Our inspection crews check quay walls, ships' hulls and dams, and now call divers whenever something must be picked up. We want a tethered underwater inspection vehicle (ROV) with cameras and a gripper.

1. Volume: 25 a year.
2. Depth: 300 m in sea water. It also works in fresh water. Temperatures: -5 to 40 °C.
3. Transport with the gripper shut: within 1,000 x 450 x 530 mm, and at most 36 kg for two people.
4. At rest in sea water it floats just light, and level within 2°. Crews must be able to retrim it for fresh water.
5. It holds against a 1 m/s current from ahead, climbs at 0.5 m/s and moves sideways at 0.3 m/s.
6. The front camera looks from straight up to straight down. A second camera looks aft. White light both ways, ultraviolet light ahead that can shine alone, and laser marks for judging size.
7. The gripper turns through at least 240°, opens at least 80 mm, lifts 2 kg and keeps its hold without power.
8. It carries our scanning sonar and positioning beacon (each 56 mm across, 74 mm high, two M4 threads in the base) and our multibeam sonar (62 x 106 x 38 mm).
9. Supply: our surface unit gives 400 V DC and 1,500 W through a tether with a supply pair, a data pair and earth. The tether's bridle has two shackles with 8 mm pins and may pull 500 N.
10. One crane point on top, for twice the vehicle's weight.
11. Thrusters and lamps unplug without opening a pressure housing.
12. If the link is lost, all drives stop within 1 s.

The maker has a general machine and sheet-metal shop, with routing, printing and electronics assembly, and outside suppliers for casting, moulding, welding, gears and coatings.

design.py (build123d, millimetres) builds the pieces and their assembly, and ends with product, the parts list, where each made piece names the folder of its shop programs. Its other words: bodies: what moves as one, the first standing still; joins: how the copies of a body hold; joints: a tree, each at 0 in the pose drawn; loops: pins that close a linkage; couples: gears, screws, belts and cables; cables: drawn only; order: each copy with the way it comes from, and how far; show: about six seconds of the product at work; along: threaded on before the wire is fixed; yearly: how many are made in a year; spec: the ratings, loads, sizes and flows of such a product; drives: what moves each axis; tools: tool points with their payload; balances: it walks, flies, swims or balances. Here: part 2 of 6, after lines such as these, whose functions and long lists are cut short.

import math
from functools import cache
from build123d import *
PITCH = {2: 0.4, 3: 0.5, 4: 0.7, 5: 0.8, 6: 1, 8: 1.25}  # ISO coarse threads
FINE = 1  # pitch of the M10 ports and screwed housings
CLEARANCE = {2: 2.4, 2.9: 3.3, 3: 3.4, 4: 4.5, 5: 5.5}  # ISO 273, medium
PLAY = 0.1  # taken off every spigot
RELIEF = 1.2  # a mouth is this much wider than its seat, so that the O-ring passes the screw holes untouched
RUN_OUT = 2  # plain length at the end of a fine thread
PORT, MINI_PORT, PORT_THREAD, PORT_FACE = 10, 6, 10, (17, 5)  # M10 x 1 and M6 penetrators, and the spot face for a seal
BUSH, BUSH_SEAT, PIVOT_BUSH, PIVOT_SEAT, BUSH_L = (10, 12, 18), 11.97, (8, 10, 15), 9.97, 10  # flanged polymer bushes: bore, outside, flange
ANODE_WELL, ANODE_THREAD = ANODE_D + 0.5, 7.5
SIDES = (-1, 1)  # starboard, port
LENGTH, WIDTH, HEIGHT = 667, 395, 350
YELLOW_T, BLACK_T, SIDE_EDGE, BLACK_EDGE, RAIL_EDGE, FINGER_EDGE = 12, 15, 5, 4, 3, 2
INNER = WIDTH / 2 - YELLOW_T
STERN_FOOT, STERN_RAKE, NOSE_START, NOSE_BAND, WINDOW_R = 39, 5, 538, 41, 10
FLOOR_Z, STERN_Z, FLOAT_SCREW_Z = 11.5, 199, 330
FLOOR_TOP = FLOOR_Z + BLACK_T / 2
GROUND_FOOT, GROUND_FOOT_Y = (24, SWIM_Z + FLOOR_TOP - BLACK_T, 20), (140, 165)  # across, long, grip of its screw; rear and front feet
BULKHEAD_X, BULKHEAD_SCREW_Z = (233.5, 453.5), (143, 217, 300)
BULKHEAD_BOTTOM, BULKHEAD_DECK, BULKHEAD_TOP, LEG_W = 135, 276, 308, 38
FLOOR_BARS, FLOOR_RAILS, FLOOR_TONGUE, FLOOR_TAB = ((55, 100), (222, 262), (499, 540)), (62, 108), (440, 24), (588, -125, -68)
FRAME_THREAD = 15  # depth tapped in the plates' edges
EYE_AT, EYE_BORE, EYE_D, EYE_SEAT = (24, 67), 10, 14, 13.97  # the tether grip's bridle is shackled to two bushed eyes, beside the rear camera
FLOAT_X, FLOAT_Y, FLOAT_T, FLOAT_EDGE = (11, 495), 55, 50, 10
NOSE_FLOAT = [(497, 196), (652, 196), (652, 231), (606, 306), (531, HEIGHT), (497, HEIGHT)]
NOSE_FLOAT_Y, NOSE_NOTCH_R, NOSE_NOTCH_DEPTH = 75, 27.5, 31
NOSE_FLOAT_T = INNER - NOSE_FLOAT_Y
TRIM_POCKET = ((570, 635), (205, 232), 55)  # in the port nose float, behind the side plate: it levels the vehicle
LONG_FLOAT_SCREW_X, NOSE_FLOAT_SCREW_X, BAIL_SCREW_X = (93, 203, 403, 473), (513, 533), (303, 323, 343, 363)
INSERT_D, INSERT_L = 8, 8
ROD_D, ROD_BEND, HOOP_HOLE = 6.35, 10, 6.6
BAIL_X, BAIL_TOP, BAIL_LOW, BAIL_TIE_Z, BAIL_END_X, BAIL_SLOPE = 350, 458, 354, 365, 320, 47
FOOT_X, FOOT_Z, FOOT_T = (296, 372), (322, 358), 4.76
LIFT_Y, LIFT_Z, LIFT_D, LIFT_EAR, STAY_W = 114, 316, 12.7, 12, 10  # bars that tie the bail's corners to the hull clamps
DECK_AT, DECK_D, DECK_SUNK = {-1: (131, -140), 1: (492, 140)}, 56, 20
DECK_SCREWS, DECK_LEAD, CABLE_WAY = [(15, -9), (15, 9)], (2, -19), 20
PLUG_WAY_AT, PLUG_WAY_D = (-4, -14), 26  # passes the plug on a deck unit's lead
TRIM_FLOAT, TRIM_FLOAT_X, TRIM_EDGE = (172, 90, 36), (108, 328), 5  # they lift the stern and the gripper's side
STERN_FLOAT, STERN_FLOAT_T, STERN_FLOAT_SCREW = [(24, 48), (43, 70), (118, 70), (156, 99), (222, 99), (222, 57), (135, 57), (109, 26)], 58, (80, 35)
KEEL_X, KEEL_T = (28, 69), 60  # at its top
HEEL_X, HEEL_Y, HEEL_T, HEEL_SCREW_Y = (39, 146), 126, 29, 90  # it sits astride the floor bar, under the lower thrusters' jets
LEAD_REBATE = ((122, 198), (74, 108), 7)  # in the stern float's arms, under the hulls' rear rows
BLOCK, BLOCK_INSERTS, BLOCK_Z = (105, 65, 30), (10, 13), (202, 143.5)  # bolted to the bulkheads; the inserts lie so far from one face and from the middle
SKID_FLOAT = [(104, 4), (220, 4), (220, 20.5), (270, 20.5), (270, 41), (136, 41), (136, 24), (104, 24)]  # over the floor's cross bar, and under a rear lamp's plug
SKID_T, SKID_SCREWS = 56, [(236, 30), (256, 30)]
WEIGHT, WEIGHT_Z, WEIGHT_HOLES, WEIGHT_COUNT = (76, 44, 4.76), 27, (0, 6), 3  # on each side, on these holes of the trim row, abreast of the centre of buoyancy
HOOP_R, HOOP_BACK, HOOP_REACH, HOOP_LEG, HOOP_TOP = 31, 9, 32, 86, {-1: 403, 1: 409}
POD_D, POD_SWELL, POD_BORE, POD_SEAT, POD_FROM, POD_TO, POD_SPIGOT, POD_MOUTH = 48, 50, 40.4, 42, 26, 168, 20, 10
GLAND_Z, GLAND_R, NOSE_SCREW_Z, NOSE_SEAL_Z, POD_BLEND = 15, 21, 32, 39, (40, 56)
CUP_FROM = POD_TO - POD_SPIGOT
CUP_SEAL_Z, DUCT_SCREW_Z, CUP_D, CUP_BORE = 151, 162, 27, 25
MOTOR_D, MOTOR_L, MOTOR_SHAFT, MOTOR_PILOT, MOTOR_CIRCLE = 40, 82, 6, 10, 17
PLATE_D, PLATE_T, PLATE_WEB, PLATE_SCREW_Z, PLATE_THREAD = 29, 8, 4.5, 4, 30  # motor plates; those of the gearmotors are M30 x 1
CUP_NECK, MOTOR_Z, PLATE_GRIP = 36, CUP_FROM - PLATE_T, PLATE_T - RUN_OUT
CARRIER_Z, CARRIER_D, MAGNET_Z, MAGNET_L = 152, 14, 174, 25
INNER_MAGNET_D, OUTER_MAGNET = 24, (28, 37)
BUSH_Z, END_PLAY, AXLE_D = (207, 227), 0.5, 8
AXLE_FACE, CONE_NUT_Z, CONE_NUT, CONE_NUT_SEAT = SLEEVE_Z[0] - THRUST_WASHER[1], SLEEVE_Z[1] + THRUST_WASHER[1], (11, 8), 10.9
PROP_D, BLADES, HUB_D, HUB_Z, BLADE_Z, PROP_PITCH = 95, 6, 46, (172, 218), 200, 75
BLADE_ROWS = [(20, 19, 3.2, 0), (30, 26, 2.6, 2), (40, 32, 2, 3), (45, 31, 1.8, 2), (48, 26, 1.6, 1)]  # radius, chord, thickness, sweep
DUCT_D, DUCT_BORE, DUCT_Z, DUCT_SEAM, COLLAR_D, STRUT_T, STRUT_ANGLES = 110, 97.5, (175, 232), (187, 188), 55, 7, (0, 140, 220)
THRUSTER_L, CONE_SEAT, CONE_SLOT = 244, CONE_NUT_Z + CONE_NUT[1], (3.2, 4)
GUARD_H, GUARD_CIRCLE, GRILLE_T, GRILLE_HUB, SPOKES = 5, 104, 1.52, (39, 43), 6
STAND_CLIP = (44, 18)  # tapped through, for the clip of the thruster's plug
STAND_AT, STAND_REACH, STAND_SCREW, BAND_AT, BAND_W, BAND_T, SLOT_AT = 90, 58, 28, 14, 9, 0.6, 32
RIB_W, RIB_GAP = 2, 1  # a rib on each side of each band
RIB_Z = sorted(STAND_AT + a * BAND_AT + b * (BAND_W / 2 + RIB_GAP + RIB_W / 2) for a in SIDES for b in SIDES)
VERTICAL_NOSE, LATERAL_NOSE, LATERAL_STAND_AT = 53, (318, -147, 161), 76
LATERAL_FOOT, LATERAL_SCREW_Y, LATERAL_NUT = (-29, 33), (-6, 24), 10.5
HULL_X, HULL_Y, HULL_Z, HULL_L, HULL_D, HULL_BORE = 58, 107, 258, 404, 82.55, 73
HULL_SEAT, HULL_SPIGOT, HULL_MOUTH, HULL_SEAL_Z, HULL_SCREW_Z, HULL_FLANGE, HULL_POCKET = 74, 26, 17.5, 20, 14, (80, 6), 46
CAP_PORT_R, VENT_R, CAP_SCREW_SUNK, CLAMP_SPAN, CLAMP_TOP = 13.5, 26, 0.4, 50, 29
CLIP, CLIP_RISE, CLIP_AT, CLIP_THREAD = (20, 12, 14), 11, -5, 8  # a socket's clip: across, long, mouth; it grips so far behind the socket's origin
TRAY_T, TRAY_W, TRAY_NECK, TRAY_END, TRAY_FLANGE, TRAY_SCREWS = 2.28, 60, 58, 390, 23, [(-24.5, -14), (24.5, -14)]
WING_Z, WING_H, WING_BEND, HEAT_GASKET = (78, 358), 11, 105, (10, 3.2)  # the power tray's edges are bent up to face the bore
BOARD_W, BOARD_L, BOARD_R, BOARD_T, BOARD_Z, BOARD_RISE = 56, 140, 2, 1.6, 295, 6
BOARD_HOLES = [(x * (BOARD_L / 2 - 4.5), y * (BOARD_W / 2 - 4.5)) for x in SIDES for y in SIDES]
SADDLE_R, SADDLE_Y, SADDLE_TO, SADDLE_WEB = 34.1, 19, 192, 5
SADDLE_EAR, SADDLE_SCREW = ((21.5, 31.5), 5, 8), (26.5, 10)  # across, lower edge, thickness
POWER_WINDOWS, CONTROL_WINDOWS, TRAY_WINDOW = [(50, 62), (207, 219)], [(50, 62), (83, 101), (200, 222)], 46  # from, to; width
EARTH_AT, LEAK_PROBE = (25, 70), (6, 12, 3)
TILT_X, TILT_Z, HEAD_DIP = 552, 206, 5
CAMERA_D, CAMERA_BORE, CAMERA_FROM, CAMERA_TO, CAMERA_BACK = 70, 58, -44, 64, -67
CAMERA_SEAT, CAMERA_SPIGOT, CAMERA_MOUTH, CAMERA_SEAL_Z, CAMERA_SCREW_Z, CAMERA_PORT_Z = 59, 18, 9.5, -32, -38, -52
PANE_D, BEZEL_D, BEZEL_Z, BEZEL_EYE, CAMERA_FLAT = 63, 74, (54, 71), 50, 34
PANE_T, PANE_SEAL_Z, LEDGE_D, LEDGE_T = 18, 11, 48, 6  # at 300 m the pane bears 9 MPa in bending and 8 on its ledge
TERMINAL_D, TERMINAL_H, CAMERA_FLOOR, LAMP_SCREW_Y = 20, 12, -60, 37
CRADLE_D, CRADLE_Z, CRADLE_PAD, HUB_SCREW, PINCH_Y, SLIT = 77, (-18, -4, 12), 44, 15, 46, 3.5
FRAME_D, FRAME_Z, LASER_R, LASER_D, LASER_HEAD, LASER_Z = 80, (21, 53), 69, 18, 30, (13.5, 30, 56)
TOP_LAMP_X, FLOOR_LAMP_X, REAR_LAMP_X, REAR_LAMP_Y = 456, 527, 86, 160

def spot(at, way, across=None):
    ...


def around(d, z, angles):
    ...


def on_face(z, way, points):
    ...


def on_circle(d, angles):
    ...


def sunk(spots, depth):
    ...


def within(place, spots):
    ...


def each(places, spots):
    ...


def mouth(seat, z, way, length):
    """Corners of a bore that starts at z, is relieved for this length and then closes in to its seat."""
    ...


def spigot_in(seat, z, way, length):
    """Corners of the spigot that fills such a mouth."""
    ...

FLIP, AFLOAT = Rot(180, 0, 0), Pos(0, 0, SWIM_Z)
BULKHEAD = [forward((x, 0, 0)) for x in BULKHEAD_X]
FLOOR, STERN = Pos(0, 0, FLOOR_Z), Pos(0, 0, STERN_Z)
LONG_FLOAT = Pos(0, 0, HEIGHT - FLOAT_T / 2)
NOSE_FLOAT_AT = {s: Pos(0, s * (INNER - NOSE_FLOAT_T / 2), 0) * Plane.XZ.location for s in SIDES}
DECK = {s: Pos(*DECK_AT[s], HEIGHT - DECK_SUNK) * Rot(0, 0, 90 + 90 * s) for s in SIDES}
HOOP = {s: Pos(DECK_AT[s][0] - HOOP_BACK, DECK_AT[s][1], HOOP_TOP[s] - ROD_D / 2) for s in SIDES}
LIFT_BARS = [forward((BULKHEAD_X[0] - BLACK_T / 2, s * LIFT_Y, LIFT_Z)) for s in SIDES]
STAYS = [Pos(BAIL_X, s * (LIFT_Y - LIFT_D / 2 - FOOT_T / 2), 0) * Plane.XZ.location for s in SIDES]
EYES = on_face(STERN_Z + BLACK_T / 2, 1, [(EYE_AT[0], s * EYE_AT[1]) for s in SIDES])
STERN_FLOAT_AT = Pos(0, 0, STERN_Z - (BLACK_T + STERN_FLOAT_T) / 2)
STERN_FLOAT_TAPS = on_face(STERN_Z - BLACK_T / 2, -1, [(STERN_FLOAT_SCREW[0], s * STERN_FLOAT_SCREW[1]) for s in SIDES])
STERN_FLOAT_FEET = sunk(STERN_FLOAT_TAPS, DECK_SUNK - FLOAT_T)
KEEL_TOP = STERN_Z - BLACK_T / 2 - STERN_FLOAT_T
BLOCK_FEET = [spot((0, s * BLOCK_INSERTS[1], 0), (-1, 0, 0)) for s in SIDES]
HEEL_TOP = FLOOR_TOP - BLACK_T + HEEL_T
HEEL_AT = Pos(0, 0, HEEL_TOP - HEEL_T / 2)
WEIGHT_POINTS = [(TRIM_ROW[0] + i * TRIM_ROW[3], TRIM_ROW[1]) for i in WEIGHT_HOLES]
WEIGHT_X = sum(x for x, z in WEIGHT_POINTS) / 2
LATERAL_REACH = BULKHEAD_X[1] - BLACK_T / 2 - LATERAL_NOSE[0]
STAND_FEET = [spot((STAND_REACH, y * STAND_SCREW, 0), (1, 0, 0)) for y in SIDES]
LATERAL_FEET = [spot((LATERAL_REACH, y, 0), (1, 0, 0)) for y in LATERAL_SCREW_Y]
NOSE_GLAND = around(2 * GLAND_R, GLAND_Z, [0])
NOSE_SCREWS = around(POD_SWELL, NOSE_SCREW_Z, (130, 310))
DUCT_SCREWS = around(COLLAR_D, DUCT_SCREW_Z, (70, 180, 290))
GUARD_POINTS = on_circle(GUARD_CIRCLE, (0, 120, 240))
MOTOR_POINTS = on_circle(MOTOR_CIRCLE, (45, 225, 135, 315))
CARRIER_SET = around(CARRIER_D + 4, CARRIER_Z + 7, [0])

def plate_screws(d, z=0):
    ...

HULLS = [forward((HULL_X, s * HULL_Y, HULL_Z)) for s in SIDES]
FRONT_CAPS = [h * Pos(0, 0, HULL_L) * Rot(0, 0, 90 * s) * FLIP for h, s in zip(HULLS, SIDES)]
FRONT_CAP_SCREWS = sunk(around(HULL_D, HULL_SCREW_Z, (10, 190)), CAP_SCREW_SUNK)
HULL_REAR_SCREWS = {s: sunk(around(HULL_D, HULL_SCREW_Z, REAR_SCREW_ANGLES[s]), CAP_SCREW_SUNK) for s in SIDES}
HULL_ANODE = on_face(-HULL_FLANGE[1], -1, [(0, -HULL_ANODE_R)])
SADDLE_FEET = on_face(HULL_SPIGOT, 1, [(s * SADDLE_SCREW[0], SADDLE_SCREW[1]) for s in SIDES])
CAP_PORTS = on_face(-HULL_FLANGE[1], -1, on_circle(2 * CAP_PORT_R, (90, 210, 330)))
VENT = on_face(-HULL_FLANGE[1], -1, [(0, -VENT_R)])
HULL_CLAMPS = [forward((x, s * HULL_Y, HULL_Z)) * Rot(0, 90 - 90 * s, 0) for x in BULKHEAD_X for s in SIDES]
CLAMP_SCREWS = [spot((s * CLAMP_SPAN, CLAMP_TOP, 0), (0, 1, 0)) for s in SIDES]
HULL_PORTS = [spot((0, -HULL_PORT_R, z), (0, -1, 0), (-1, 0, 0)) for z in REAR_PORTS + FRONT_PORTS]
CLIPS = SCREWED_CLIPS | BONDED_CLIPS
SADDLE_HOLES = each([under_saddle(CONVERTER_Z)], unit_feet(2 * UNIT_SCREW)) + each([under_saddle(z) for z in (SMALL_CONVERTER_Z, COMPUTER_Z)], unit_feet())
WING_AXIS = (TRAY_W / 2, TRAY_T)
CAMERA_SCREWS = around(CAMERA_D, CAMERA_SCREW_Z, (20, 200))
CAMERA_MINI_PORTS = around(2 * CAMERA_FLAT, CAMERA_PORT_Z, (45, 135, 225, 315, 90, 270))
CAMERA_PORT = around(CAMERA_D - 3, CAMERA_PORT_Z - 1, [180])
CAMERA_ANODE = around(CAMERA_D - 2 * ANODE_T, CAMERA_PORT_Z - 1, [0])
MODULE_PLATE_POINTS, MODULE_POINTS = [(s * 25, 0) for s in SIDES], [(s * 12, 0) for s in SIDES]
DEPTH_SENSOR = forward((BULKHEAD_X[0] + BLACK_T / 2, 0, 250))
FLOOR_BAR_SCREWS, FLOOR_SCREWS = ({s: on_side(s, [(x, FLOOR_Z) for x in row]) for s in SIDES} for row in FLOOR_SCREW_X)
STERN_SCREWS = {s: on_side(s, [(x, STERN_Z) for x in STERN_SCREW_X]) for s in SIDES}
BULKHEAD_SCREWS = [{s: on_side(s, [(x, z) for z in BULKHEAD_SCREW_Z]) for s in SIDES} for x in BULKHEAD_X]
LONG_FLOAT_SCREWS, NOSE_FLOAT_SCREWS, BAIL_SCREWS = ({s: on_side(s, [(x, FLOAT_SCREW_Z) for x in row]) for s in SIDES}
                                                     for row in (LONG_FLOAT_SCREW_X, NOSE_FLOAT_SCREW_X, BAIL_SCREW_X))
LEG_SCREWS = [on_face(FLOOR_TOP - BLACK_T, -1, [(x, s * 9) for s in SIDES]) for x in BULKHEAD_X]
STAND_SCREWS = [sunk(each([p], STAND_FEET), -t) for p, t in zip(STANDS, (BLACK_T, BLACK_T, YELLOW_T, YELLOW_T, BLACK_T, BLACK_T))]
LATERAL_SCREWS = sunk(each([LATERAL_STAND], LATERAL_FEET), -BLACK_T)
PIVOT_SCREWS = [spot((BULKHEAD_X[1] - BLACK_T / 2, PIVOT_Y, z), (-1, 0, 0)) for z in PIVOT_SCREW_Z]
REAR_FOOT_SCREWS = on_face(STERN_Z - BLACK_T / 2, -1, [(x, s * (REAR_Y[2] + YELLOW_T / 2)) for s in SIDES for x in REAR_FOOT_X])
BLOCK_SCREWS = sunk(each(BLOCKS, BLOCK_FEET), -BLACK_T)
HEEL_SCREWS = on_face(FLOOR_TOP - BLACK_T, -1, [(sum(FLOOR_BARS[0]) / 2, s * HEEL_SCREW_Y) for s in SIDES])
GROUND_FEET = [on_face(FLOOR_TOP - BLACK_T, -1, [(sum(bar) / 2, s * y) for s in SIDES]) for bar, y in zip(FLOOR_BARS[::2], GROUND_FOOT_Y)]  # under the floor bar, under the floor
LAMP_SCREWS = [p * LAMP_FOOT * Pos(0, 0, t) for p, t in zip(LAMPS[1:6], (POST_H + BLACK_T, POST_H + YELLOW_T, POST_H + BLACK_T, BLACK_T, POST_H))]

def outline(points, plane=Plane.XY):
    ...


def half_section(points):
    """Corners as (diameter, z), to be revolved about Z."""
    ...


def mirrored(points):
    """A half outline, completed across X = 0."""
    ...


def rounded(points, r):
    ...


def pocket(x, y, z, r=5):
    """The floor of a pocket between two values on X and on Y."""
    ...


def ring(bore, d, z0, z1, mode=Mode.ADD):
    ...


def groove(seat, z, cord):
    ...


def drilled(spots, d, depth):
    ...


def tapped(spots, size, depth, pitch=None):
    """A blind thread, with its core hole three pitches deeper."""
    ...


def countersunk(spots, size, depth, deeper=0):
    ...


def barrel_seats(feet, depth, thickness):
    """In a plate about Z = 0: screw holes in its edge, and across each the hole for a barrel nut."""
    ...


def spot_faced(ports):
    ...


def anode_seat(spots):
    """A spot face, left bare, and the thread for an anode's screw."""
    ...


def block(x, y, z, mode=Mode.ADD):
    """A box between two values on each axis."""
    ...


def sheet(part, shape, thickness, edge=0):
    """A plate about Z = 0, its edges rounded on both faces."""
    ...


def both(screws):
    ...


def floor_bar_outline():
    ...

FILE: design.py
def make_floor_bar():
    with BuildPart() as bar:
        sheet(bar, floor_bar_outline(), BLACK_T, BLACK_EDGE)
        countersunk(within(FLOOR, LAMP_SCREWS[2:4] + HEEL_SCREWS), 4, BLACK_T)
        tapped(within(FLOOR, sunk(both(FLOOR_BAR_SCREWS), YELLOW_T)), 4, FRAME_THREAD)
        tapped(within(FLOOR, GROUND_FEET[0]), 4, 11)
    return bar.part


def make_ground_foot():
    """Its screw's head lies deep in the bore, clear of the ground."""
    d, length, grip = GROUND_FOOT
    with BuildPart() as foot:
        revolve(half_section([(CLEARANCE[4], 0), (d, 0, "C0.5"), (d, length, "R3"), (9, length), (9, grip), (CLEARANCE[4], grip)]))
    return foot.part


@cache
def stern_outline():
    half = [(30, 53, "R6"), (-0.5, 53, "R8"), (15, INNER), (118, INNER), (118, 163, "R8"), (62, 163, "R10"), (62, 70, "R10"), (98, 70, "R8")]
    with BuildSketch() as shape:
        add(outline([*half, *[(p[0], -p[1], *p[2:]) for p in reversed(half)]]))
        with Locations(*[(36, s * 118) for s in SIDES]):
            SlotOverall(80, 18, rotation=90, mode=Mode.SUBTRACT)  # handles
    return shape.sketch


def duct_relief(side):
    y = side * (INNER - STAND_REACH)
    return pocket((0, 78), (y - 26, y + 26), 5 - BLACK_T / 2)


def make_stern_plate():
    with BuildPart() as plate:
        sheet(plate, stern_outline(), BLACK_T, BLACK_EDGE)
        for side in SIDES:
            extrude(duct_relief(side), BLACK_T, dir=(0, 0, -1), mode=Mode.SUBTRACT)
        countersunk(within(STERN, REAR_FOOT_SCREWS), 4, BLACK_T)
        tapped(within(STERN, sunk(both(STERN_SCREWS), YELLOW_T)), 4, FRAME_THREAD)
        tapped(within(STERN, STERN_FLOAT_TAPS), 4, 11)
        tapped(within(STERN, [CLIPS["link"]]), 3, CLIP_THREAD)
        drilled(within(STERN, EYES), EYE_SEAT, BLACK_T)
    return plate.part


@cache
def bulkhead_outline(front):
    near, far, pod_y = HULL_Y - CLAMP_SPAN - 9, HULL_Y + CLAMP_SPAN + 9, INNER - STAND_REACH
    arch = [] if front else [(pod_y - 31, BULKHEAD_BOTTOM, "R5"), (pod_y - 31, 188, "R28"), (pod_y + 31, 188, "R28"), (pod_y + 31, BULKHEAD_BOTTOM, "R5")]
    half = [(LEG_W / 2, FLOOR_TOP), (LEG_W / 2, BULKHEAD_BOTTOM, "R10"), *arch, (INNER, BULKHEAD_BOTTOM), (INNER, BULKHEAD_TOP),
            (far, BULKHEAD_TOP, "R5"), (far, HULL_Z, "R5"), (near, HULL_Z, "R5"), (near, BULKHEAD_DECK, "R5")]
    with BuildSketch() as shape:
        add(outline(mirrored(half)))
        with Locations(*[(s * HULL_Y, HULL_Z) for s in SIDES]):
            Circle(HULL_D / 2, mode=Mode.SUBTRACT)
        if front:
            with Locations(*[(s * 140, 174) for s in SIDES]):
                RectangleRounded(70, 44, 8, mode=Mode.SUBTRACT)
            with Locations((0, TILT_Z)):
                RectangleRounded(100, 48, 8, mode=Mode.SUBTRACT)  # the camera head swings through it
            with Locations(*[(s * 24, 252) for s in SIDES]):
                Circle(8, mode=Mode.SUBTRACT)
        else:
            with Locations(*[(s * 52, 184) for s in SIDES]):
                RectangleRounded(56, 60, 10, mode=Mode.SUBTRACT)  # cable ways
    return shape.sketch


def bulkhead(front):
    place = BULKHEAD[front]
    with BuildPart() as plate:
        sheet(plate, bulkhead_outline(front), BLACK_T, BLACK_EDGE)
        countersunk(within(place, STAND_SCREWS[4 + front] + (LATERAL_SCREWS + PIVOT_SCREWS + BLOCK_SCREWS[4:] if front else BLOCK_SCREWS[:4])), 4, BLACK_T)
        tapped(within(place, sunk(both(BULKHEAD_SCREWS[front]), YELLOW_T)), 4, FRAME_THREAD - 1)
        tapped(within(place, sunk(LEG_SCREWS[front], BLACK_T) + sunk(each(HULL_CLAMPS[2 * front:2 * front + 2], CLAMP_SCREWS), CLAMP_TOP)), 4, FRAME_THREAD)
        if front:
            tapped(within(place, on_face(BULKHEAD_DECK, 1, [(TOP_LAMP_X, 0)])), 4, FRAME_THREAD)
        else:
            drilled(within(place, [DEPTH_SENSOR]), PORT, BLACK_T)
    return plate.part


def make_rear_bulkhead():
    return bulkhead(0)


def make_front_bulkhead():
    return bulkhead(1)


@cache
def hull_clamp_outline():
    end, gap = CLAMP_SPAN + 7, 1
    with BuildSketch() as shape:
        add(outline(rounded([(-end, gap), (end, gap), (end, CLAMP_TOP), (-end, CLAMP_TOP)], 4)))
        Circle(BULKHEAD_TOP - HULL_Z)
        Circle(HULL_D / 2, mode=Mode.SUBTRACT)
        with Locations((0, gap)):
            Rectangle(3 * end, end, align=(Align.CENTER, Align.MAX), mode=Mode.SUBTRACT)
        fillet([v for v in shape.vertices() if abs(v.Y - CLAMP_TOP) < 0.01 and abs(v.X) < CLAMP_SPAN], 6)
        with Locations((LIFT_Y - HULL_Y, LIFT_Z - HULL_Z)):
            Circle(LIFT_EAR)
            fillet([v for v in shape.vertices() if v.Y > CLAMP_TOP + 15 and abs(math.hypot(v.X, v.Y) - BULKHEAD_TOP + HULL_Z) < 0.01], 4)
            Circle(LIFT_D / 2 + 0.15, mode=Mode.SUBTRACT)
    return shape.sketch


def make_hull_clamp():
    with BuildPart() as clamp:
        sheet(clamp, hull_clamp_outline(), BLACK_T)
        drilled(CLAMP_SCREWS, CLEARANCE[4], CLAMP_TOP)
    return clamp.part



def long_float_outline(side):
    (x0, x1), y0, y1 = FLOAT_X, side * FLOAT_Y, side * INNER
    return outline(rounded([(x0, y0), (x1, y0), (x1, y1), (x0, y1)], FLOAT_EDGE + 1))


def float_grooves(side):
    """In its underside: over the hull clamps, the lifting bar, the clamps' ears and the scanning sonar's cable"""
    y, z, lead = side * LIFT_Y, LIFT_Z - LONG_FLOAT.position.Z, (DECK[-1] * Pos(*DECK_LEAD)).position
    x0, x1, (y0, y1) = FLOAT_X[0] + 15, FLOAT_X[0] + 41, (lead.Y - 7.5, lead.Y + 7.5)
    corners = [(x0, -INNER - 8), (x1, -INNER - 8), (x1, y0), (lead.X + 7.5, y0), (lead.X + 7.5, y1), (x0, y1)]
    cable_way = [outline(rounded(corners, 7), Plane.XY.offset(CABLE_WAY - FLOAT_T / 2))] if side < 0 else []
    return [*[pocket((x - 9, x + 9), sorted((side * (FLOAT_Y - 8), side * (INNER + 8))), 10 - FLOAT_T / 2, 7) for x in BULKHEAD_X],
            pocket(BULKHEAD_X, (y - 7.5, y + 7.5), z + LIFT_D / 2 + 1, 7), *[pocket((x - 9, x + 9), (y - 20, y + 20), z + LIFT_EAR + 1, 7) for x in BULKHEAD_X], *cable_way]


def foot_recess(side):
    y = side * (INNER - FOOT_T - 1.5)
    return pocket((FOOT_X[0] - 8, FOOT_X[1] + 8), sorted((y, y + side * 20)), FOOT_Z[0] - 2 - LONG_FLOAT.position.Z, 7)


def hoop_holes(side):
    return [spot((HOOP[side].position.X + HOOP_REACH, DECK_AT[side][1] + s * HOOP_R, HEIGHT), (0, 0, 1)) for s in SIDES]


def deck_seat(place, side):
    with BuildSketch(within(place, [DECK[side]])[0]) as floor:
        Circle(DECK_D / 2 + 0.5)
    return floor.sketch


def plug_way(side):
    with BuildSketch(Plane.XY.offset(-FLOAT_T / 2)) as way:
        with Locations(tuple((DECK[side] * Pos(*PLUG_WAY_AT)).position)[:2]):
            Circle(PLUG_WAY_D / 2)
    return way.sketch


def long_float(side):
    with BuildPart() as body:
        sheet(body, long_float_outline(side), FLOAT_T, FLOAT_EDGE)
        for way in float_grooves(side):
            extrude(way, FLOAT_T, dir=(0, 0, -1), mode=Mode.SUBTRACT)
        extrude(foot_recess(side), FLOAT_T, dir=(0, 0, 1), mode=Mode.SUBTRACT)
        extrude(deck_seat(LONG_FLOAT, side), DECK_SUNK, mode=Mode.SUBTRACT)
        drilled(within(LONG_FLOAT, each([DECK[side]], on_face(0, 1, DECK_SCREWS))), CLEARANCE[4], FLOAT_T)
        extrude(plug_way(side), FLOAT_T, mode=Mode.SUBTRACT)
        drilled(within(LONG_FLOAT, on_face(HEIGHT, 1, [tuple(STAYS[side > 0].position)[:2]])), STAY_W + 2, FLOAT_T)
        drilled(within(LONG_FLOAT, [spot((BAIL_X, side * FLOAT_Y, LIFT_Z), (0, -side, 0))]), 8, LIFT_Y - FLOAT_Y - LIFT_D / 2 - FOOT_T / 2)  # way in for the stay's screw
        drilled(within(LONG_FLOAT, sunk(LONG_FLOAT_SCREWS[side], YELLOW_T)), INSERT_D + 0.2, INSERT_L + 0.5)
        if side < 0:
            drilled(within(LONG_FLOAT, hoop_holes(side)), HOOP_HOLE, HEIGHT - HOOP[side].position.Z + HOOP_LEG)
    return body.part


def make_starboard_float():
    return long_float(-1)


def make_port_float():
    return long_float(1)


def nose_float_outline():
    return outline(rounded(NOSE_FLOAT, FLOAT_EDGE + 1))


def drive_notch():
    return outline([(TILT_X - NOSE_NOTCH_R, TILT_Z - NOSE_NOTCH_R), (TILT_X + NOSE_NOTCH_R, TILT_Z - NOSE_NOTCH_R),
                    *rounded([(TILT_X + NOSE_NOTCH_R, TILT_Z + NOSE_NOTCH_R), (TILT_X - NOSE_NOTCH_R, TILT_Z + NOSE_NOTCH_R)], NOSE_NOTCH_R - 1)])


def bracket_notch():
    """On the starboard side the notch is only as deep as the pivot bracket and its bolt need"""
    return Pos(0, 0, NOSE_NOTCH_DEPTH - NOSE_FLOAT_T / 2) * drive_notch()


def trim_pocket():
    x, z, depth = TRIM_POCKET
    return pocket(x, z, depth - NOSE_FLOAT_T / 2, 9)


def nose_float(side):
    place = NOSE_FLOAT_AT[side]
    with BuildPart() as body:
        sheet(body, nose_float_outline(), NOSE_FLOAT_T, FLOAT_EDGE)
        if side < 0:
            extrude(bracket_notch(), NOSE_FLOAT_T, dir=(0, 0, -1), mode=Mode.SUBTRACT)
        drilled(within(place, sunk(NOSE_FLOAT_SCREWS[side], YELLOW_T)), INSERT_D + 0.2, INSERT_L + 0.5)
        if side > 0:
            extrude(drive_notch(), NOSE_FLOAT_T, both=True, mode=Mode.SUBTRACT)
            extrude(trim_pocket(), NOSE_FLOAT_T, dir=(0, 0, -1), mode=Mode.SUBTRACT)
            extrude(deck_seat(place, side), DECK_SUNK, mode=Mode.SUBTRACT)
            drilled(within(place, hoop_holes(side)), HOOP_HOLE, HEIGHT - HOOP[side].position.Z + HOOP_LEG)
    return body.part


def make_starboard_nose_float():
    return nose_float(-1)


def make_port_nose_float():
    return nose_float(1)


def trim_float_outline():
    with BuildSketch() as shape:
        RectangleRounded(*TRIM_FLOAT[:2], TRIM_EDGE + 1)
    return shape.sketch


def make_trim_float():
    with BuildPart() as body:
        sheet(body, trim_float_outline(), TRIM_FLOAT[2], TRIM_EDGE)
        drilled(on_face(TRIM_FLOAT[2] / 2, 1, [(HULL_X + HULL_SCREW_Z - TRIM_FLOAT_X[0], -7.5)]), 13, TRIM_FLOAT[2])  # way in for the hull cap's screw
    return body.part


def stern_float_outline():
    return outline(rounded([*STERN_FLOAT, *[(x, -y) for x, y in reversed(STERN_FLOAT)]], 9))


def washer_seats():
    with BuildSketch(*within(STERN_FLOAT_AT, [s * FLIP for s in STERN_FLOAT_FEET])) as seats:
        Circle(6.5)
    return seats.sketch


def lead_rebate(side):
    x, (y0, y1), depth = LEAD_REBATE
    return pocket(x, sorted((side * y0, side * y1)), STERN_FLOAT_T / 2 - depth, 7)


def make_stern_float():
    with BuildPart() as body:
        sheet(body, stern_float_outline(), STERN_FLOAT_T, TRIM_EDGE)
        for side in SIDES:
            extrude(lead_rebate(side), STERN_FLOAT_T, dir=(0, 0, 1), mode=Mode.SUBTRACT)
        extrude(washer_seats(), STERN_FLOAT_T, dir=(0, 0, -1), mode=Mode.SUBTRACT)
        drilled(within(STERN_FLOAT_AT, STERN_FLOAT_FEET), CLEARANCE[4], STERN_FLOAT_T)
        drilled(within(STERN_FLOAT_AT, sunk(REAR_FOOT_SCREWS, -STERN_FLOAT_T)), 9.5, STERN_FLOAT_T)  # ways in for the rear camera's screws
    return body.part


def keel_outline():
    (x0, x1), low = KEEL_X, HEEL_TOP + 1
    rake = (KEEL_TOP - low) * math.tan(math.radians(STERN_RAKE))
    return outline(rounded([(x0 + rake, low), (x1 + rake, low), (x1, KEEL_TOP), (x0, KEEL_TOP)], TRIM_EDGE + 1))


def make_keel_float():
    with BuildPart() as body:
        sheet(body, keel_outline(), KEEL_T, TRIM_EDGE)
    return body.part


def block_outline():
    length, half = BLOCK[0], BLOCK[1] / 2
    return outline(rounded([(0, -half), (length, -half), (length, half), (0, half)], TRIM_EDGE + 1))


def make_block_float():
    with BuildPart() as body:
        extrude(Pos(0, 0, -BLOCK_INSERTS[0]) * block_outline(), BLOCK[2], dir=(0, 0, 1))
        fillet(body.edges().filter_by(Plane.XY), TRIM_EDGE)
        drilled(BLOCK_FEET, INSERT_D + 0.2, INSERT_L + 3)
    return body.part


def skid_float_outline():
    return outline(rounded(SKID_FLOAT, TRIM_EDGE + 2))


def make_skid_float():
    with BuildPart() as body:
        sheet(body, skid_float_outline(), SKID_T, TRIM_EDGE)
        for way in SIDES:  # drilled on both faces, so that it serves either side
            drilled(on_face(way * SKID_T / 2, way, SKID_SCREWS), INSERT_D + 0.2, INSERT_L + 0.5)
    return body.part


def heel_outline():
    x0, x1 = HEEL_X
    return outline(rounded([(x0, -HEEL_Y), (x1, -HEEL_Y), (x1, HEEL_Y), (x0, HEEL_Y)], TRIM_EDGE + 1))


def heel_groove():
    x0, x1 = FLOOR_BARS[0]
    return pocket((x0 - 0.5, x1 + 0.5), (-HEEL_Y - 8, HEEL_Y + 8), BLACK_T - HEEL_T / 2, 7)


def make_heel_float():
    with BuildPart() as body:
        sheet(body, heel_outline(), HEEL_T, TRIM_EDGE)
        extrude(heel_groove(), HEEL_T, dir=(0, 0, -1), mode=Mode.SUBTRACT)
        drilled(within(HEEL_AT, sunk(HEEL_SCREWS, BLACK_T)), INSERT_D + 0.2, INSERT_L + 2.5)
    return body.part


def make_trim_weight():
    with BuildPart() as weight:
        with BuildSketch():
            RectangleRounded(*WEIGHT[:2], 5)
            with Locations(*[(x - WEIGHT_X, z - WEIGHT_Z) for x, z in WEIGHT_POINTS]):
                Circle(2, mode=Mode.SUBTRACT)
        extrude(amount=WEIGHT[2])
    return weight.part


# Bail and guard hoops

BAIL_APEX = BAIL_TOP - ROD_D / 2 + ROD_BEND * (1 / math.cos(math.radians(BAIL_SLOPE)) - 1)


def bail_y(z):
    return (BAIL_APEX - z) / math.tan(math.radians(BAIL_SLOPE))


def bail_corners():
    y = INNER - FOOT_T - ROD_D / 2
    half = [(BAIL_END_X - BAIL_X, y, BAIL_LOW), (0, y, BAIL_LOW), (0, bail_y(BAIL_LOW), BAIL_LOW)]
    return [*half, (0, 0, BAIL_APEX), *[(x, -y, z) for x, y, z in reversed(half)]]


def make_bail():
    with BuildPart() as bail:
        with BuildLine() as path:
            FilletPolyline(*bail_corners(), radius=ROD_BEND)
        with BuildSketch(Plane(origin=bail_corners()[0], z_dir=(1, 0, 0))):
            Circle(ROD_D / 2)
        sweep(path=path.line)
    return bail.part


TIE_HALF = bail_y(BAIL_TIE_Z) - ROD_D / 2 / math.sin(math.radians(BAIL_SLOPE))


def make_bail_tie():
    lean = ROD_D / math.tan(math.radians(BAIL_SLOPE))
    with BuildPart() as tie:
        Cylinder(ROD_D / 2, 2 * TIE_HALF + ROD_D * 2, rotation=(90, 0, 0))
        extrude(outline(mirrored([(TIE_HALF + lean, -ROD_D), (TIE_HALF - lean, ROD_D)]), Plane.YZ), ROD_D, both=True, mode=Mode.INTERSECT)
    return tie.part


def make_bail_foot():
    with BuildPart() as foot:
        sheet(foot, outline(rounded([(FOOT_X[0], FOOT_Z[0]), (FOOT_X[1], FOOT_Z[0]), (FOOT_X[1], FOOT_Z[1]), (FOOT_X[0], FOOT_Z[1])], 3)), FOOT_T)
        drilled(on_face(FOOT_T / 2, 1, [(x, FLOAT_SCREW_Z) for x in BAIL_SCREW_X]), 4, FOOT_T)
    return foot.part


def make_bail_stay():
    with BuildPart() as stay:
        with BuildSketch():
            x, low, top = STAY_W / 2, LIFT_Z - 6, BAIL_LOW - 2
            add(outline([(-x, low, "R3"), (x, low, "R3"), (x, top), (-x, top)]))
            with Locations((0, BAIL_LOW)):
                Circle(ROD_D / 2, mode=Mode.SUBTRACT)
        extrude(amount=FOOT_T / 2, both=True)
        drilled(on_face(FOOT_T / 2, 1, [(0, LIFT_Z)]), CLEARANCE[4], FOOT_T)
    return stay.part


LIFT_L = BULKHEAD_X[1] - BULKHEAD_X[0] + BLACK_T


def make_lifting_bar():
    with BuildPart() as bar:
        Cylinder(LIFT_D / 2, LIFT_L, align=(Align.CENTER, Align.CENTER, Align.MIN))
        drilled(around(LIFT_D, BAIL_X - LIFT_BARS[0].position.X, [0]), 4, LIFT_D)
    return bar.part


def make_guard_hoop():
    with BuildPart() as hoop:
        with BuildLine() as path:
            for s in SIDES:
                FilletPolyline((HOOP_REACH, s * HOOP_R, -HOOP_LEG), (HOOP_REACH, s * HOOP_R, 0), (0, s * HOOP_R, 0), radius=ROD_BEND)
            ThreePointArc((0, -HOOP_R, 0), (-HOOP_R, 0, 0), (0, HOOP_R, 0))
        with BuildSketch(Plane(origin=(HOOP_REACH, -HOOP_R, -HOOP_LEG))):
            Circle(ROD_D / 2)
        sweep(path=path.wire())
    return hoop.part


# Thruster

def make_pod():
    a, b = POD_FROM + POD_SPIGOT + 1, POD_TO - POD_SPIGOT - 1
    with BuildPart() as pod:
        revolve(half_section([(POD_SWELL, POD_FROM, "C0.4"), (POD_SWELL, POD_BLEND[0]), (POD_D, POD_BLEND[1]), (POD_D, POD_TO, "C0.4"), *mouth(POD_SEAT, POD_TO, -1, POD_MOUTH),
                              (POD_SEAT, b), (POD_BORE, b - 1), (POD_BORE, a + 1), (POD_SEAT, a), *mouth(POD_SEAT, POD_FROM, 1, POD_MOUTH)[::-1]]))
        for z in RIB_Z:
            ring(POD_D - 1, POD_SWELL, z - RIB_W / 2, z + RIB_W / 2)
        countersunk(NOSE_SCREWS, 3, 6)
        drilled(sunk(DUCT_SCREWS, (COLLAR_D - POD_D) / 2), CLEARANCE[3], 5)
    return pod.part


def make_pod_nose():
    end, spigot, bore = POD_FROM + POD_SPIGOT, POD_SEAT - PLAY, 20
    with BuildPart() as nose:
        revolve(half_section([(0, 0), (41, 0, "R4"), (POD_SWELL - 1, POD_FROM - 4), (POD_SWELL - 1, POD_FROM), *spigot_in(POD_SEAT, POD_FROM, 1, POD_MOUTH),
                              (spigot, end, "C0.8"), (bore, end, "C0.5"), (bore, 8), (0, 8)]))
        groove(POD_SEAT, NOSE_SEAL_Z, 2)
        spot_faced(NOSE_GLAND)
        drilled(NOSE_GLAND, PORT, GLAND_R - 6)
        tapped(sunk(NOSE_SCREWS, (POD_SWELL - spigot - RELIEF) / 2), 3, 7.5)
    return nose.part


def make_motor_plate():
    """It slides into its seat, and two screws from the side take the motor's torque."""
    d, pilot, way = PLATE_D - PLAY / 2, MOTOR_PILOT + PLAY, MOTOR_SHAFT + 1
    with BuildPart() as plate:
        revolve(half_section([(pilot, 0), (d, 0, "C0.3"), (d, PLATE_T, "C0.5"), (way, PLATE_T), (way, 2.5), (pilot, 2.5)]))
        drilled(on_face(PLATE_T, 1, MOTOR_POINTS), 6, PLATE_T - PLATE_WEB)
        drilled(on_face(PLATE_WEB, 1, MOTOR_POINTS), CLEARANCE[3], PLATE_WEB)
        tapped(plate_screws(d), 3, 6.5)
    return plate.part


AXLE_END = CONE_SEAT - 0.3


def make_magnet_cup():
    """Nothing rubs on it: its stub axle carries the sleeve and the thrust washers, and ends in an M8 thread for the tail cone."""
    spigot, floor = POD_SEAT - PLAY, MAGNET_Z + MAGNET_L + 2
    with BuildPart() as cup:
        revolve(half_section([(0, floor), (CUP_BORE, floor), (CUP_BORE, CUP_FROM), (PLATE_D, CUP_FROM), (PLATE_D, MOTOR_Z, "C0.5"), (CUP_NECK, MOTOR_Z, "C0.3"), (CUP_NECK, CUP_FROM + 0.5),
                              (spigot, CUP_FROM + 0.5, "C0.8"), *spigot_in(POD_SEAT, POD_TO, -1, POD_MOUTH)[::-1], (POD_D, POD_TO), (POD_D, POD_TO + 3, "C0.5"), (CUP_D, POD_TO + 3, "R0.5"),
                              (CUP_D, AXLE_FACE, "C0.5"), (AXLE_D, AXLE_FACE), (AXLE_D, AXLE_END, "C0.8"), (0, AXLE_END)]))
        groove(POD_SEAT, CUP_SEAL_Z, 2)
        countersunk(plate_screws(CUP_NECK, MOTOR_Z), 3, 4)
        tapped(sunk(DUCT_SCREWS, (COLLAR_D - spigot - RELIEF) / 2), 3, 5)
        tapped([Pos(0, 0, AXLE_END)], 4, ANODE_THREAD)
    return cup.part


def make_magnet_carrier():
    seat, end = CARRIER_D - 0.06, MAGNET_Z + MAGNET_L
    with BuildPart() as carrier:
        revolve(half_section([(0, CARRIER_Z), (CARRIER_D + 4, CARRIER_Z, "C0.5"), (CARRIER_D + 4, MAGNET_Z), (seat, MAGNET_Z), (seat, end, "C0.5"), (0, end)]))
        drilled(on_face(end, 1, [(0, 0)]), MOTOR_SHAFT, end - CARRIER_Z)
        drilled(CARRIER_SET, 4, CARRIER_D / 2 + 1)
    return carrier.part


def make_propeller(hand=1):
    pocket, seat = OUTER_MAGNET[1] + 0.3, MAGNET_Z + MAGNET_L
    with BuildPart() as blade:
        for r, chord, thick, sweep_by in BLADE_ROWS:
            with BuildSketch(Plane.YZ.offset(r)):
                with Locations((hand * sweep_by, BLADE_Z)):
                    SlotOverall(chord, thick, rotation=hand * math.degrees(math.atan(PROP_PITCH / (2 * math.pi * r))))
        loft()
        Cylinder(PROP_D / 2, 2 * THRUSTER_L, mode=Mode.INTERSECT)
    with BuildPart() as propeller:
        revolve(half_section([(pocket, HUB_Z[0], "C0.5"), (HUB_D, HUB_Z[0], "C0.5"), (HUB_D, HUB_Z[1], "C0.5"), (BUSH[2] + 1, HUB_Z[1]), (BUSH[2] + 1, BUSH_Z[1]),
                              (BUSH_SEAT, BUSH_Z[1]), (BUSH_SEAT, BUSH_Z[0]), (CUP_D + 2, BUSH_Z[0]), (CUP_D + 2, seat), (pocket, seat)]))
        with PolarLocations(0, BLADES):
            add(blade.part)
    return propeller.part

def make_tail_cone():
    """It is turned by its slot. Its steel insert stands proud, and clamps the thrust washers and the sleeve on the cup's face; the anode in its well bears no load."""
    face, floor, hollow, (width, depth) = HUB_Z[1] + 1.5, CONE_NUT_Z + 0.3, BUSH[2] + 4, CONE_SLOT
    with BuildPart() as cone:
        revolve(half_section([(hollow, face), (HUB_D, face, "C0.5"), (HUB_D, face + 4.5), (33, THRUSTER_L, "R4"), (ANODE_WELL, THRUSTER_L), (ANODE_WELL, CONE_SEAT),
                              (CONE_NUT_SEAT, CONE_SEAT), (CONE_NUT_SEAT, floor, "C0.4"), (hollow, floor)]))
        block((-HUB_D, HUB_D), (-width / 2, width / 2), (THRUSTER_L - depth, THRUSTER_L), Mode.SUBTRACT)
    return cone.part


def make_duct():
    (z0, z1), r0, r1 = DUCT_Z, COLLAR_D / 2 - 1, DUCT_D / 2 + 1.5
    strut = [(r0, POD_TO - 12), (r1 - 4, z0 - 3), (r1, z0 + 1), (r1, z0 + 9), (r1 - 3, z0 + 14), (DUCT_BORE / 2 + 1, z0 + 14), (DUCT_BORE / 2 + 1, z0 + 9), (r0, POD_TO + 2)]
    with BuildPart() as duct:
        revolve(half_section([(DUCT_BORE + 4, z0, "R1"), (DUCT_D, z0, "R2"), (DUCT_D, z1, "C0.5"), (DUCT_BORE, z1, "C0.5"), (DUCT_BORE, z0 + 9, "R20")]))
        ring(DUCT_D - 1, DUCT_D + 1, *DUCT_SEAM, Mode.SUBTRACT)
        revolve(half_section([(POD_D + 0.4, POD_TO - 13), (COLLAR_D, POD_TO - 13, "C2"), (COLLAR_D, POD_TO + 2), (POD_D + 0.4, POD_TO + 2)]))
        for angle in STRUT_ANGLES:
            extrude(outline(strut, Plane.XZ.rotated((0, 0, angle))), STRUT_T / 2, both=True)
        countersunk(DUCT_SCREWS, 3, 5)
        drilled(around(2 * r1, z0 + 5, STRUT_ANGLES), 3, 2)
        drilled(on_face(z1, 1, GUARD_POINTS), 2.3, 11)  # pilots for 2.9 tapping screws
    return duct.part


def make_guard_ring():
    z0, z1 = DUCT_Z[1], DUCT_Z[1] + GUARD_H
    with BuildPart() as guard:
        ring(DUCT_BORE + 1, DUCT_D - 1, z1 - 2.4, z1)
        with BuildSketch(Plane.XY.offset(z0)):
            with PolarLocations(GUARD_CIRCLE / 2, 2 * SPOKES):
                Circle(3.3)
        extrude(amount=GUARD_H)
        drilled(on_face(z1, 1, GUARD_POINTS), CLEARANCE[2.9], GUARD_H)
    return guard.part


def make_grille():
    with BuildPart() as grille:
        with BuildSketch():
            Circle(GRILLE_HUB[1] / 2)
            with PolarLocations(0, SPOKES):
                Rectangle(GUARD_CIRCLE / 2, 2.4, align=(Align.MIN, Align.CENTER))
            with PolarLocations(GUARD_CIRCLE / 2, SPOKES):
                Circle(3.2)
            Circle(GRILLE_HUB[0] / 2, mode=Mode.SUBTRACT)
        extrude(amount=GRILLE_T)
        drilled(on_face(GRILLE_T, 1, GUARD_POINTS), CLEARANCE[2.9], GRILLE_T)
    return grille.part


SADDLE_X = POD_D / 2 - 1


def stand_cuts(along):
    """Slots for the bands, and notches for the pod's ribs."""
    with BuildSketch() as cuts:
        with Locations(*[(SLOT_AT + 2.5, s * BAND_AT) for s in SIDES]):
            SlotOverall(BAND_W + 6, 5, rotation=90)
        with Locations(*[(SADDLE_X, z - along) for z in RIB_Z]):
            SlotOverall(7, 3.6)
    return cuts.sketch


def stand_outline():
    half = [(SADDLE_X, 33, "R3"), (STAND_REACH - 11, 35, "R5"), (STAND_REACH - 11, 44, "R4"), (STAND_REACH, 44)]
    return outline([*half, *[(p[0], -p[1], *p[2:]) for p in reversed(half)]]) - stand_cuts(STAND_AT)


def lateral_stand_outline():
    y0, y1 = LATERAL_FOOT
    toe = [(SADDLE_X, POD_BLEND[1] + 4 - LATERAL_STAND_AT), (SADDLE_X + 4, y0, "R3")]  # clear of the pod's swell
    return outline([*toe, (LATERAL_REACH, y0), (LATERAL_REACH, y1), (SADDLE_X, y1 - 4, "R3")]) - stand_cuts(LATERAL_STAND_AT)


def stand(plate, shape):
    sheet(plate, shape, YELLOW_T)
    Cylinder(POD_D / 2, 100, rotation=(90, 0, 0), mode=Mode.SUBTRACT)


def make_thruster_stand():
    with BuildPart() as plate:
        stand(plate, stand_outline())
        tapped(STAND_FEET, 4, FRAME_THREAD)
        drilled(on_face(YELLOW_T / 2, 1, [STAND_CLIP]), 3, YELLOW_T)
    return plate.part


def make_lateral_stand():
    with BuildPart() as plate:
        stand(plate, lateral_stand_outline())
        barrel_seats(LATERAL_FEET, LATERAL_NUT, YELLOW_T)
    return plate.part


# Electronics hulls

def make_hull_tube():
    deep = HULL_SPIGOT + 0.5
    with BuildPart() as tube:
        revolve(half_section([(HULL_D, 0, "C0.5"), (HULL_D, HULL_L, "C0.5"), *mouth(HULL_SEAT, HULL_L, -1, HULL_MOUTH), (HULL_SEAT, HULL_L - deep),
                              (HULL_BORE, HULL_L - deep - 1), (HULL_BORE, deep + 1), (HULL_SEAT, deep), *mouth(HULL_SEAT, 0, 1, HULL_MOUTH)[::-1]]))
        spot_faced(HULL_PORTS)
        drilled(HULL_PORTS, PORT, 7)
        countersunk(both(HULL_REAR_SCREWS) + within(HULLS[0], each(FRONT_CAPS[:1], FRONT_CAP_SCREWS)), 4, 8, CAP_SCREW_SUNK)  # drilled for either side
    return tube.part


def hull_cap(screws):
    (d, t), spigot = HULL_FLANGE, HULL_SEAT - PLAY
    revolve(half_section([(0, -t), (d, -t, "C3"), (d, 0), *spigot_in(HULL_SEAT, 0, 1, HULL_MOUTH), (spigot, HULL_SPIGOT, "C1"),
                          (HULL_POCKET, HULL_SPIGOT, "C0.5"), (HULL_POCKET, 4), (0, 4)]))
    groove(HULL_SEAT, HULL_SEAL_Z, 2.5)
    tapped(sunk(screws, (HULL_D - spigot - RELIEF) / 2 - CAP_SCREW_SUNK), 4, 10)


def make_hull_rear_cap():
    with BuildPart() as cap:
        hull_cap(both(HULL_REAR_SCREWS))
        drilled(CAP_PORTS, PORT, 12)
        tapped(HULL_ANODE, 4, ANODE_THREAD)
        tapped(SADDLE_FEET, 4, 9.5)
        tapped(on_face(HULL_SPIGOT, 1, TRAY_SCREWS), 3, 8)
    return cap.part


def make_hull_front_cap():
    with BuildPart() as cap:
        hull_cap(FRONT_CAP_SCREWS)
        drilled(VENT, 5, 10)  # lets the air out as the cap goes in
        drilled(VENT, 5 - PITCH[5], HULL_FLANGE[1] + HULL_SPIGOT)
    return cap.part


def tray_plan(start, windows, holes=()):
    """A tray's level part as (across, along), with its windows and holes. Its tongue rests in the front cap."""
    tongue = HULL_POCKET / 2 - 0.25
    with BuildSketch() as shape:
        add(outline(mirrored([(TRAY_NECK / 2, start), (TRAY_NECK / 2, start + 8), (TRAY_W / 2, start + 14), (TRAY_W / 2, HULL_L - HULL_SPIGOT - 3, "R2"),
                              (tongue, HULL_L - HULL_SPIGOT - 3, "R2"), (tongue, TRAY_END + 2, "C2")])))
        for z0, z1 in windows:
            with Locations((0, (z0 + z1) / 2)):
                RectangleRounded(TRAY_WINDOW, z1 - z0, 3, mode=Mode.SUBTRACT)
        for hole in holes:
            with Locations(hole):
                Circle(CLEARANCE[3] / 2, mode=Mode.SUBTRACT)
        with Locations(*[(y, BOARD_Z + x) for x, y in BOARD_HOLES]):
            Circle(2.1, mode=Mode.SUBTRACT)
    return shape.sketch


def tray_flange():
    x = TRAY_NECK / 2
    with BuildSketch() as shape:
        add(outline(mirrored([(x - 7, -TRAY_FLANGE), (x, 6 - TRAY_FLANGE), (x, -2 * TRAY_T)])))
        with Locations(*TRAY_SCREWS):
            Circle(CLEARANCE[3] / 2, mode=Mode.SUBTRACT)
    return shape.sketch


TRAY_FROM = HULL_SPIGOT + 2 * TRAY_T


def tray(windows, holes=()):
    with BuildPart() as body:
        extrude(Plane.XZ * tray_plan(TRAY_FROM, windows, holes), TRAY_T, dir=(0, -1, 0))
        with BuildSketch(Plane.YZ):
            with Locations((-2 * TRAY_T, TRAY_FROM)):
                Circle(2 * TRAY_T)
                Circle(TRAY_T, mode=Mode.SUBTRACT)
                Rectangle(3 * TRAY_T, 3 * TRAY_T, align=(Align.MIN, Align.MAX), mode=Mode.INTERSECT)
        extrude(amount=TRAY_NECK / 2, both=True)
        extrude(Pos(0, 0, HULL_SPIGOT) * tray_flange(), TRAY_T, dir=(0, 0, 1))
    return body.part


def make_tray():
    return tray(CONTROL_WINDOWS)


def make_power_tray():
    """Heat gaskets on its wings press on the tube's bore beside every motor controller: 28 W of their loss reach the sea at a rise of about 15 K."""
    with BuildPart() as body:
        add(tray(POWER_WINDOWS, [EARTH_AT]))
        with BuildSketch(Plane.XY.offset(WING_Z[0])):
            with Locations(WING_AXIS):
                Circle(2 * TRAY_T)
                Circle(TRAY_T, mode=Mode.SUBTRACT)
                Polygon((0, 0), *on_circle(8 * TRAY_T, (-90, -45, WING_BEND - 90)), align=None, mode=Mode.INTERSECT)
            with Locations(Pos(*WING_AXIS) * Rot(0, 0, WING_BEND - 90) * Pos(TRAY_T, 0)):
                Rectangle(TRAY_T, WING_H, align=(Align.MIN, Align.MIN))
            mirror(about=Plane.YZ)
        extrude(amount=WING_Z[1] - WING_Z[0])
    return body.part


def make_heat_saddle():
    """Screwed to the rear cap on heat paste, it leads the loss of the units under it into the sea: 45 W at a rise of about 35 K. It stays clear of the bore"""
    (x0, x1), low, thickness = SADDLE_EAR
    with BuildPart() as saddle:
        with BuildSketch(Plane.XY.offset(HULL_SPIGOT)):
            Circle(SADDLE_R)
            with Locations((0, low)):
                Rectangle(2 * x1, SADDLE_R, align=(Align.CENTER, Align.MIN), mode=Mode.INTERSECT)
        extrude(amount=SADDLE_TO - HULL_SPIGOT)
        block((-x1, x1), (low, SADDLE_Y), (HULL_SPIGOT + thickness, SADDLE_TO), Mode.SUBTRACT)
        block((-x0, x0), (low, SADDLE_Y), (HULL_SPIGOT, SADDLE_TO), Mode.SUBTRACT)
        drilled(sunk(SADDLE_FEET, -thickness), CLEARANCE[4], thickness)
        drilled(sunk(SADDLE_HOLES, -SADDLE_WEB), CLEARANCE[3], SADDLE_WEB)
        drilled(sunk(SADDLE_HOLES, SADDLE_Y - SADDLE_R), 6.5, SADDLE_R - SADDLE_Y - SADDLE_WEB)
    return saddle.part


def make_board():
    with BuildPart() as board:
        with BuildSketch():
            RectangleRounded(BOARD_L, BOARD_W, BOARD_R)
        extrude(amount=BOARD_T)
        drilled(on_face(BOARD_T, 1, BOARD_HOLES), 3.2, BOARD_T)
    return board.part


def make_power_board():
    return make_board()


def make_control_board():
    return make_board()


# Front camera head

def make_camera_housing():
    seat_end, nose, ledge = CAMERA_FROM + CAMERA_SPIGOT + 1, CAMERA_D - 1.5 * FINE, CAMERA_TO - PANE_T
    with BuildPart() as housing:
        revolve(half_section([(CAMERA_D, CAMERA_FROM, "C0.5"), (CAMERA_D, CAMERA_TO - RUN_OUT - 0.8), (nose, CAMERA_TO - RUN_OUT),
                              (nose, CAMERA_TO), (PANE_D, CAMERA_TO, "C0.8"), (PANE_D, ledge), (LEDGE_D, ledge, "C0.3"), (LEDGE_D, ledge - LEDGE_T), (CAMERA_BORE, ledge - LEDGE_T),
                              (CAMERA_BORE, seat_end + 1), (CAMERA_SEAT, seat_end), *mouth(CAMERA_SEAT, CAMERA_FROM, 1, CAMERA_MOUTH)[::-1]]))
        block((-CAMERA_FLAT, CAMERA_FLAT), (CAMERA_FLAT, CAMERA_D), (CAMERA_FROM, FRAME_Z[0]), Mode.SUBTRACT)
        countersunk(CAMERA_SCREWS, 3, 7)
    return housing.part


FLAT_END = CAMERA_FROM - 1


def make_camera_cap():
    end, spigot, pocket = CAMERA_FROM + CAMERA_SPIGOT, CAMERA_SEAT - PLAY, 40
    with BuildPart() as cap:
        revolve(half_section([(0, CAMERA_BACK), (CAMERA_D - 14, CAMERA_BACK, "R3"), (CAMERA_D, CAMERA_BACK + 5, "R3"), (CAMERA_D, CAMERA_FROM),
                              *spigot_in(CAMERA_SEAT, CAMERA_FROM, 1, CAMERA_MOUTH), (spigot, end, "C0.8"), (pocket, end, "C0.5"), (pocket, CAMERA_FLOOR), (0, CAMERA_FLOOR)]))
        groove(CAMERA_SEAT, CAMERA_SEAL_Z, 2)
        spot_faced(CAMERA_PORT)
        drilled(CAMERA_PORT, PORT, 16)
        anode_seat(CAMERA_ANODE)
        with Locations(*[p * Pos(0, FLAT_END - CAMERA_PORT_Z) for p in CAMERA_MINI_PORTS]):
            Box(20, FLAT_END - CAMERA_BACK, 2, align=(Align.CENTER, Align.MAX, Align.MIN), mode=Mode.SUBTRACT)  # flats for the small penetrators' face seals
        drilled(CAMERA_MINI_PORTS, MINI_PORT, 7.5)
        drilled(CAMERA_MINI_PORTS, MINI_PORT - PITCH[6], 16)
        tapped(sunk(CAMERA_SCREWS, (CAMERA_D - spigot - RELIEF) / 2), 3, 6)
        tapped(on_face(end, 1, MODULE_PLATE_POINTS), 3, 7)
    return cap.part


def make_camera_window():
    with BuildPart() as pane:
        revolve(half_section([(0, 0), (PANE_D - PLAY, 0, "C0.5"), (PANE_D - PLAY, PANE_T - PLAY, "C0.5"), (0, PANE_T - PLAY)]))
        groove(PANE_D, PANE_SEAL_Z, 2)
    return pane.part


def make_bezel():
    z0, z1 = BEZEL_Z
    with BuildPart() as bezel:
        revolve(half_section([(CAMERA_D, z0), (BEZEL_D, z0, "C0.4"), (BEZEL_D, z1, "R3"), (BEZEL_EYE + 6, z1), (BEZEL_EYE, CAMERA_TO + 1), (BEZEL_EYE, CAMERA_TO),
                              (CAMERA_D - FINE, CAMERA_TO), (CAMERA_D - FINE, CAMERA_TO - RUN_OUT), (CAMERA_D, CAMERA_TO - RUN_OUT)]))
    return bezel.part


def make_module_plate():
    with BuildPart() as plate:
        with BuildSketch():
            Circle(CAMERA_BORE / 2 - 0.3)
            Rectangle(CAMERA_BORE, 18, mode=Mode.INTERSECT)
        extrude(amount=TRAY_T)
        drilled(on_face(TRAY_T, 1, MODULE_PLATE_POINTS + MODULE_POINTS), CLEARANCE[3], TRAY_T)
    return plate.part


def cradle_pads():
    return [pocket((10, CRADLE_PAD), (-21, 21), 0, 2), pocket((-CRADLE_PAD, -10), (-9, 9), 0, 1)]


@cache
def cradle_outline():
    with BuildSketch() as shape:
        Circle(CRADLE_D / 2)
        add([*cradle_pads(), pocket((-10, 10), (10, PINCH_Y + 5), 0, 1)])
        fillet([v for v in shape.vertices() if abs(math.hypot(v.X, v.Y) - CRADLE_D / 2) < 0.01], 5)
        Circle(CAMERA_D / 2, mode=Mode.SUBTRACT)
    return shape.sketch


def cradle_ears():
    with BuildSketch() as ears:
        add(cradle_pads())
        Circle(CAMERA_D / 2, mode=Mode.SUBTRACT)
    return ears.sketch
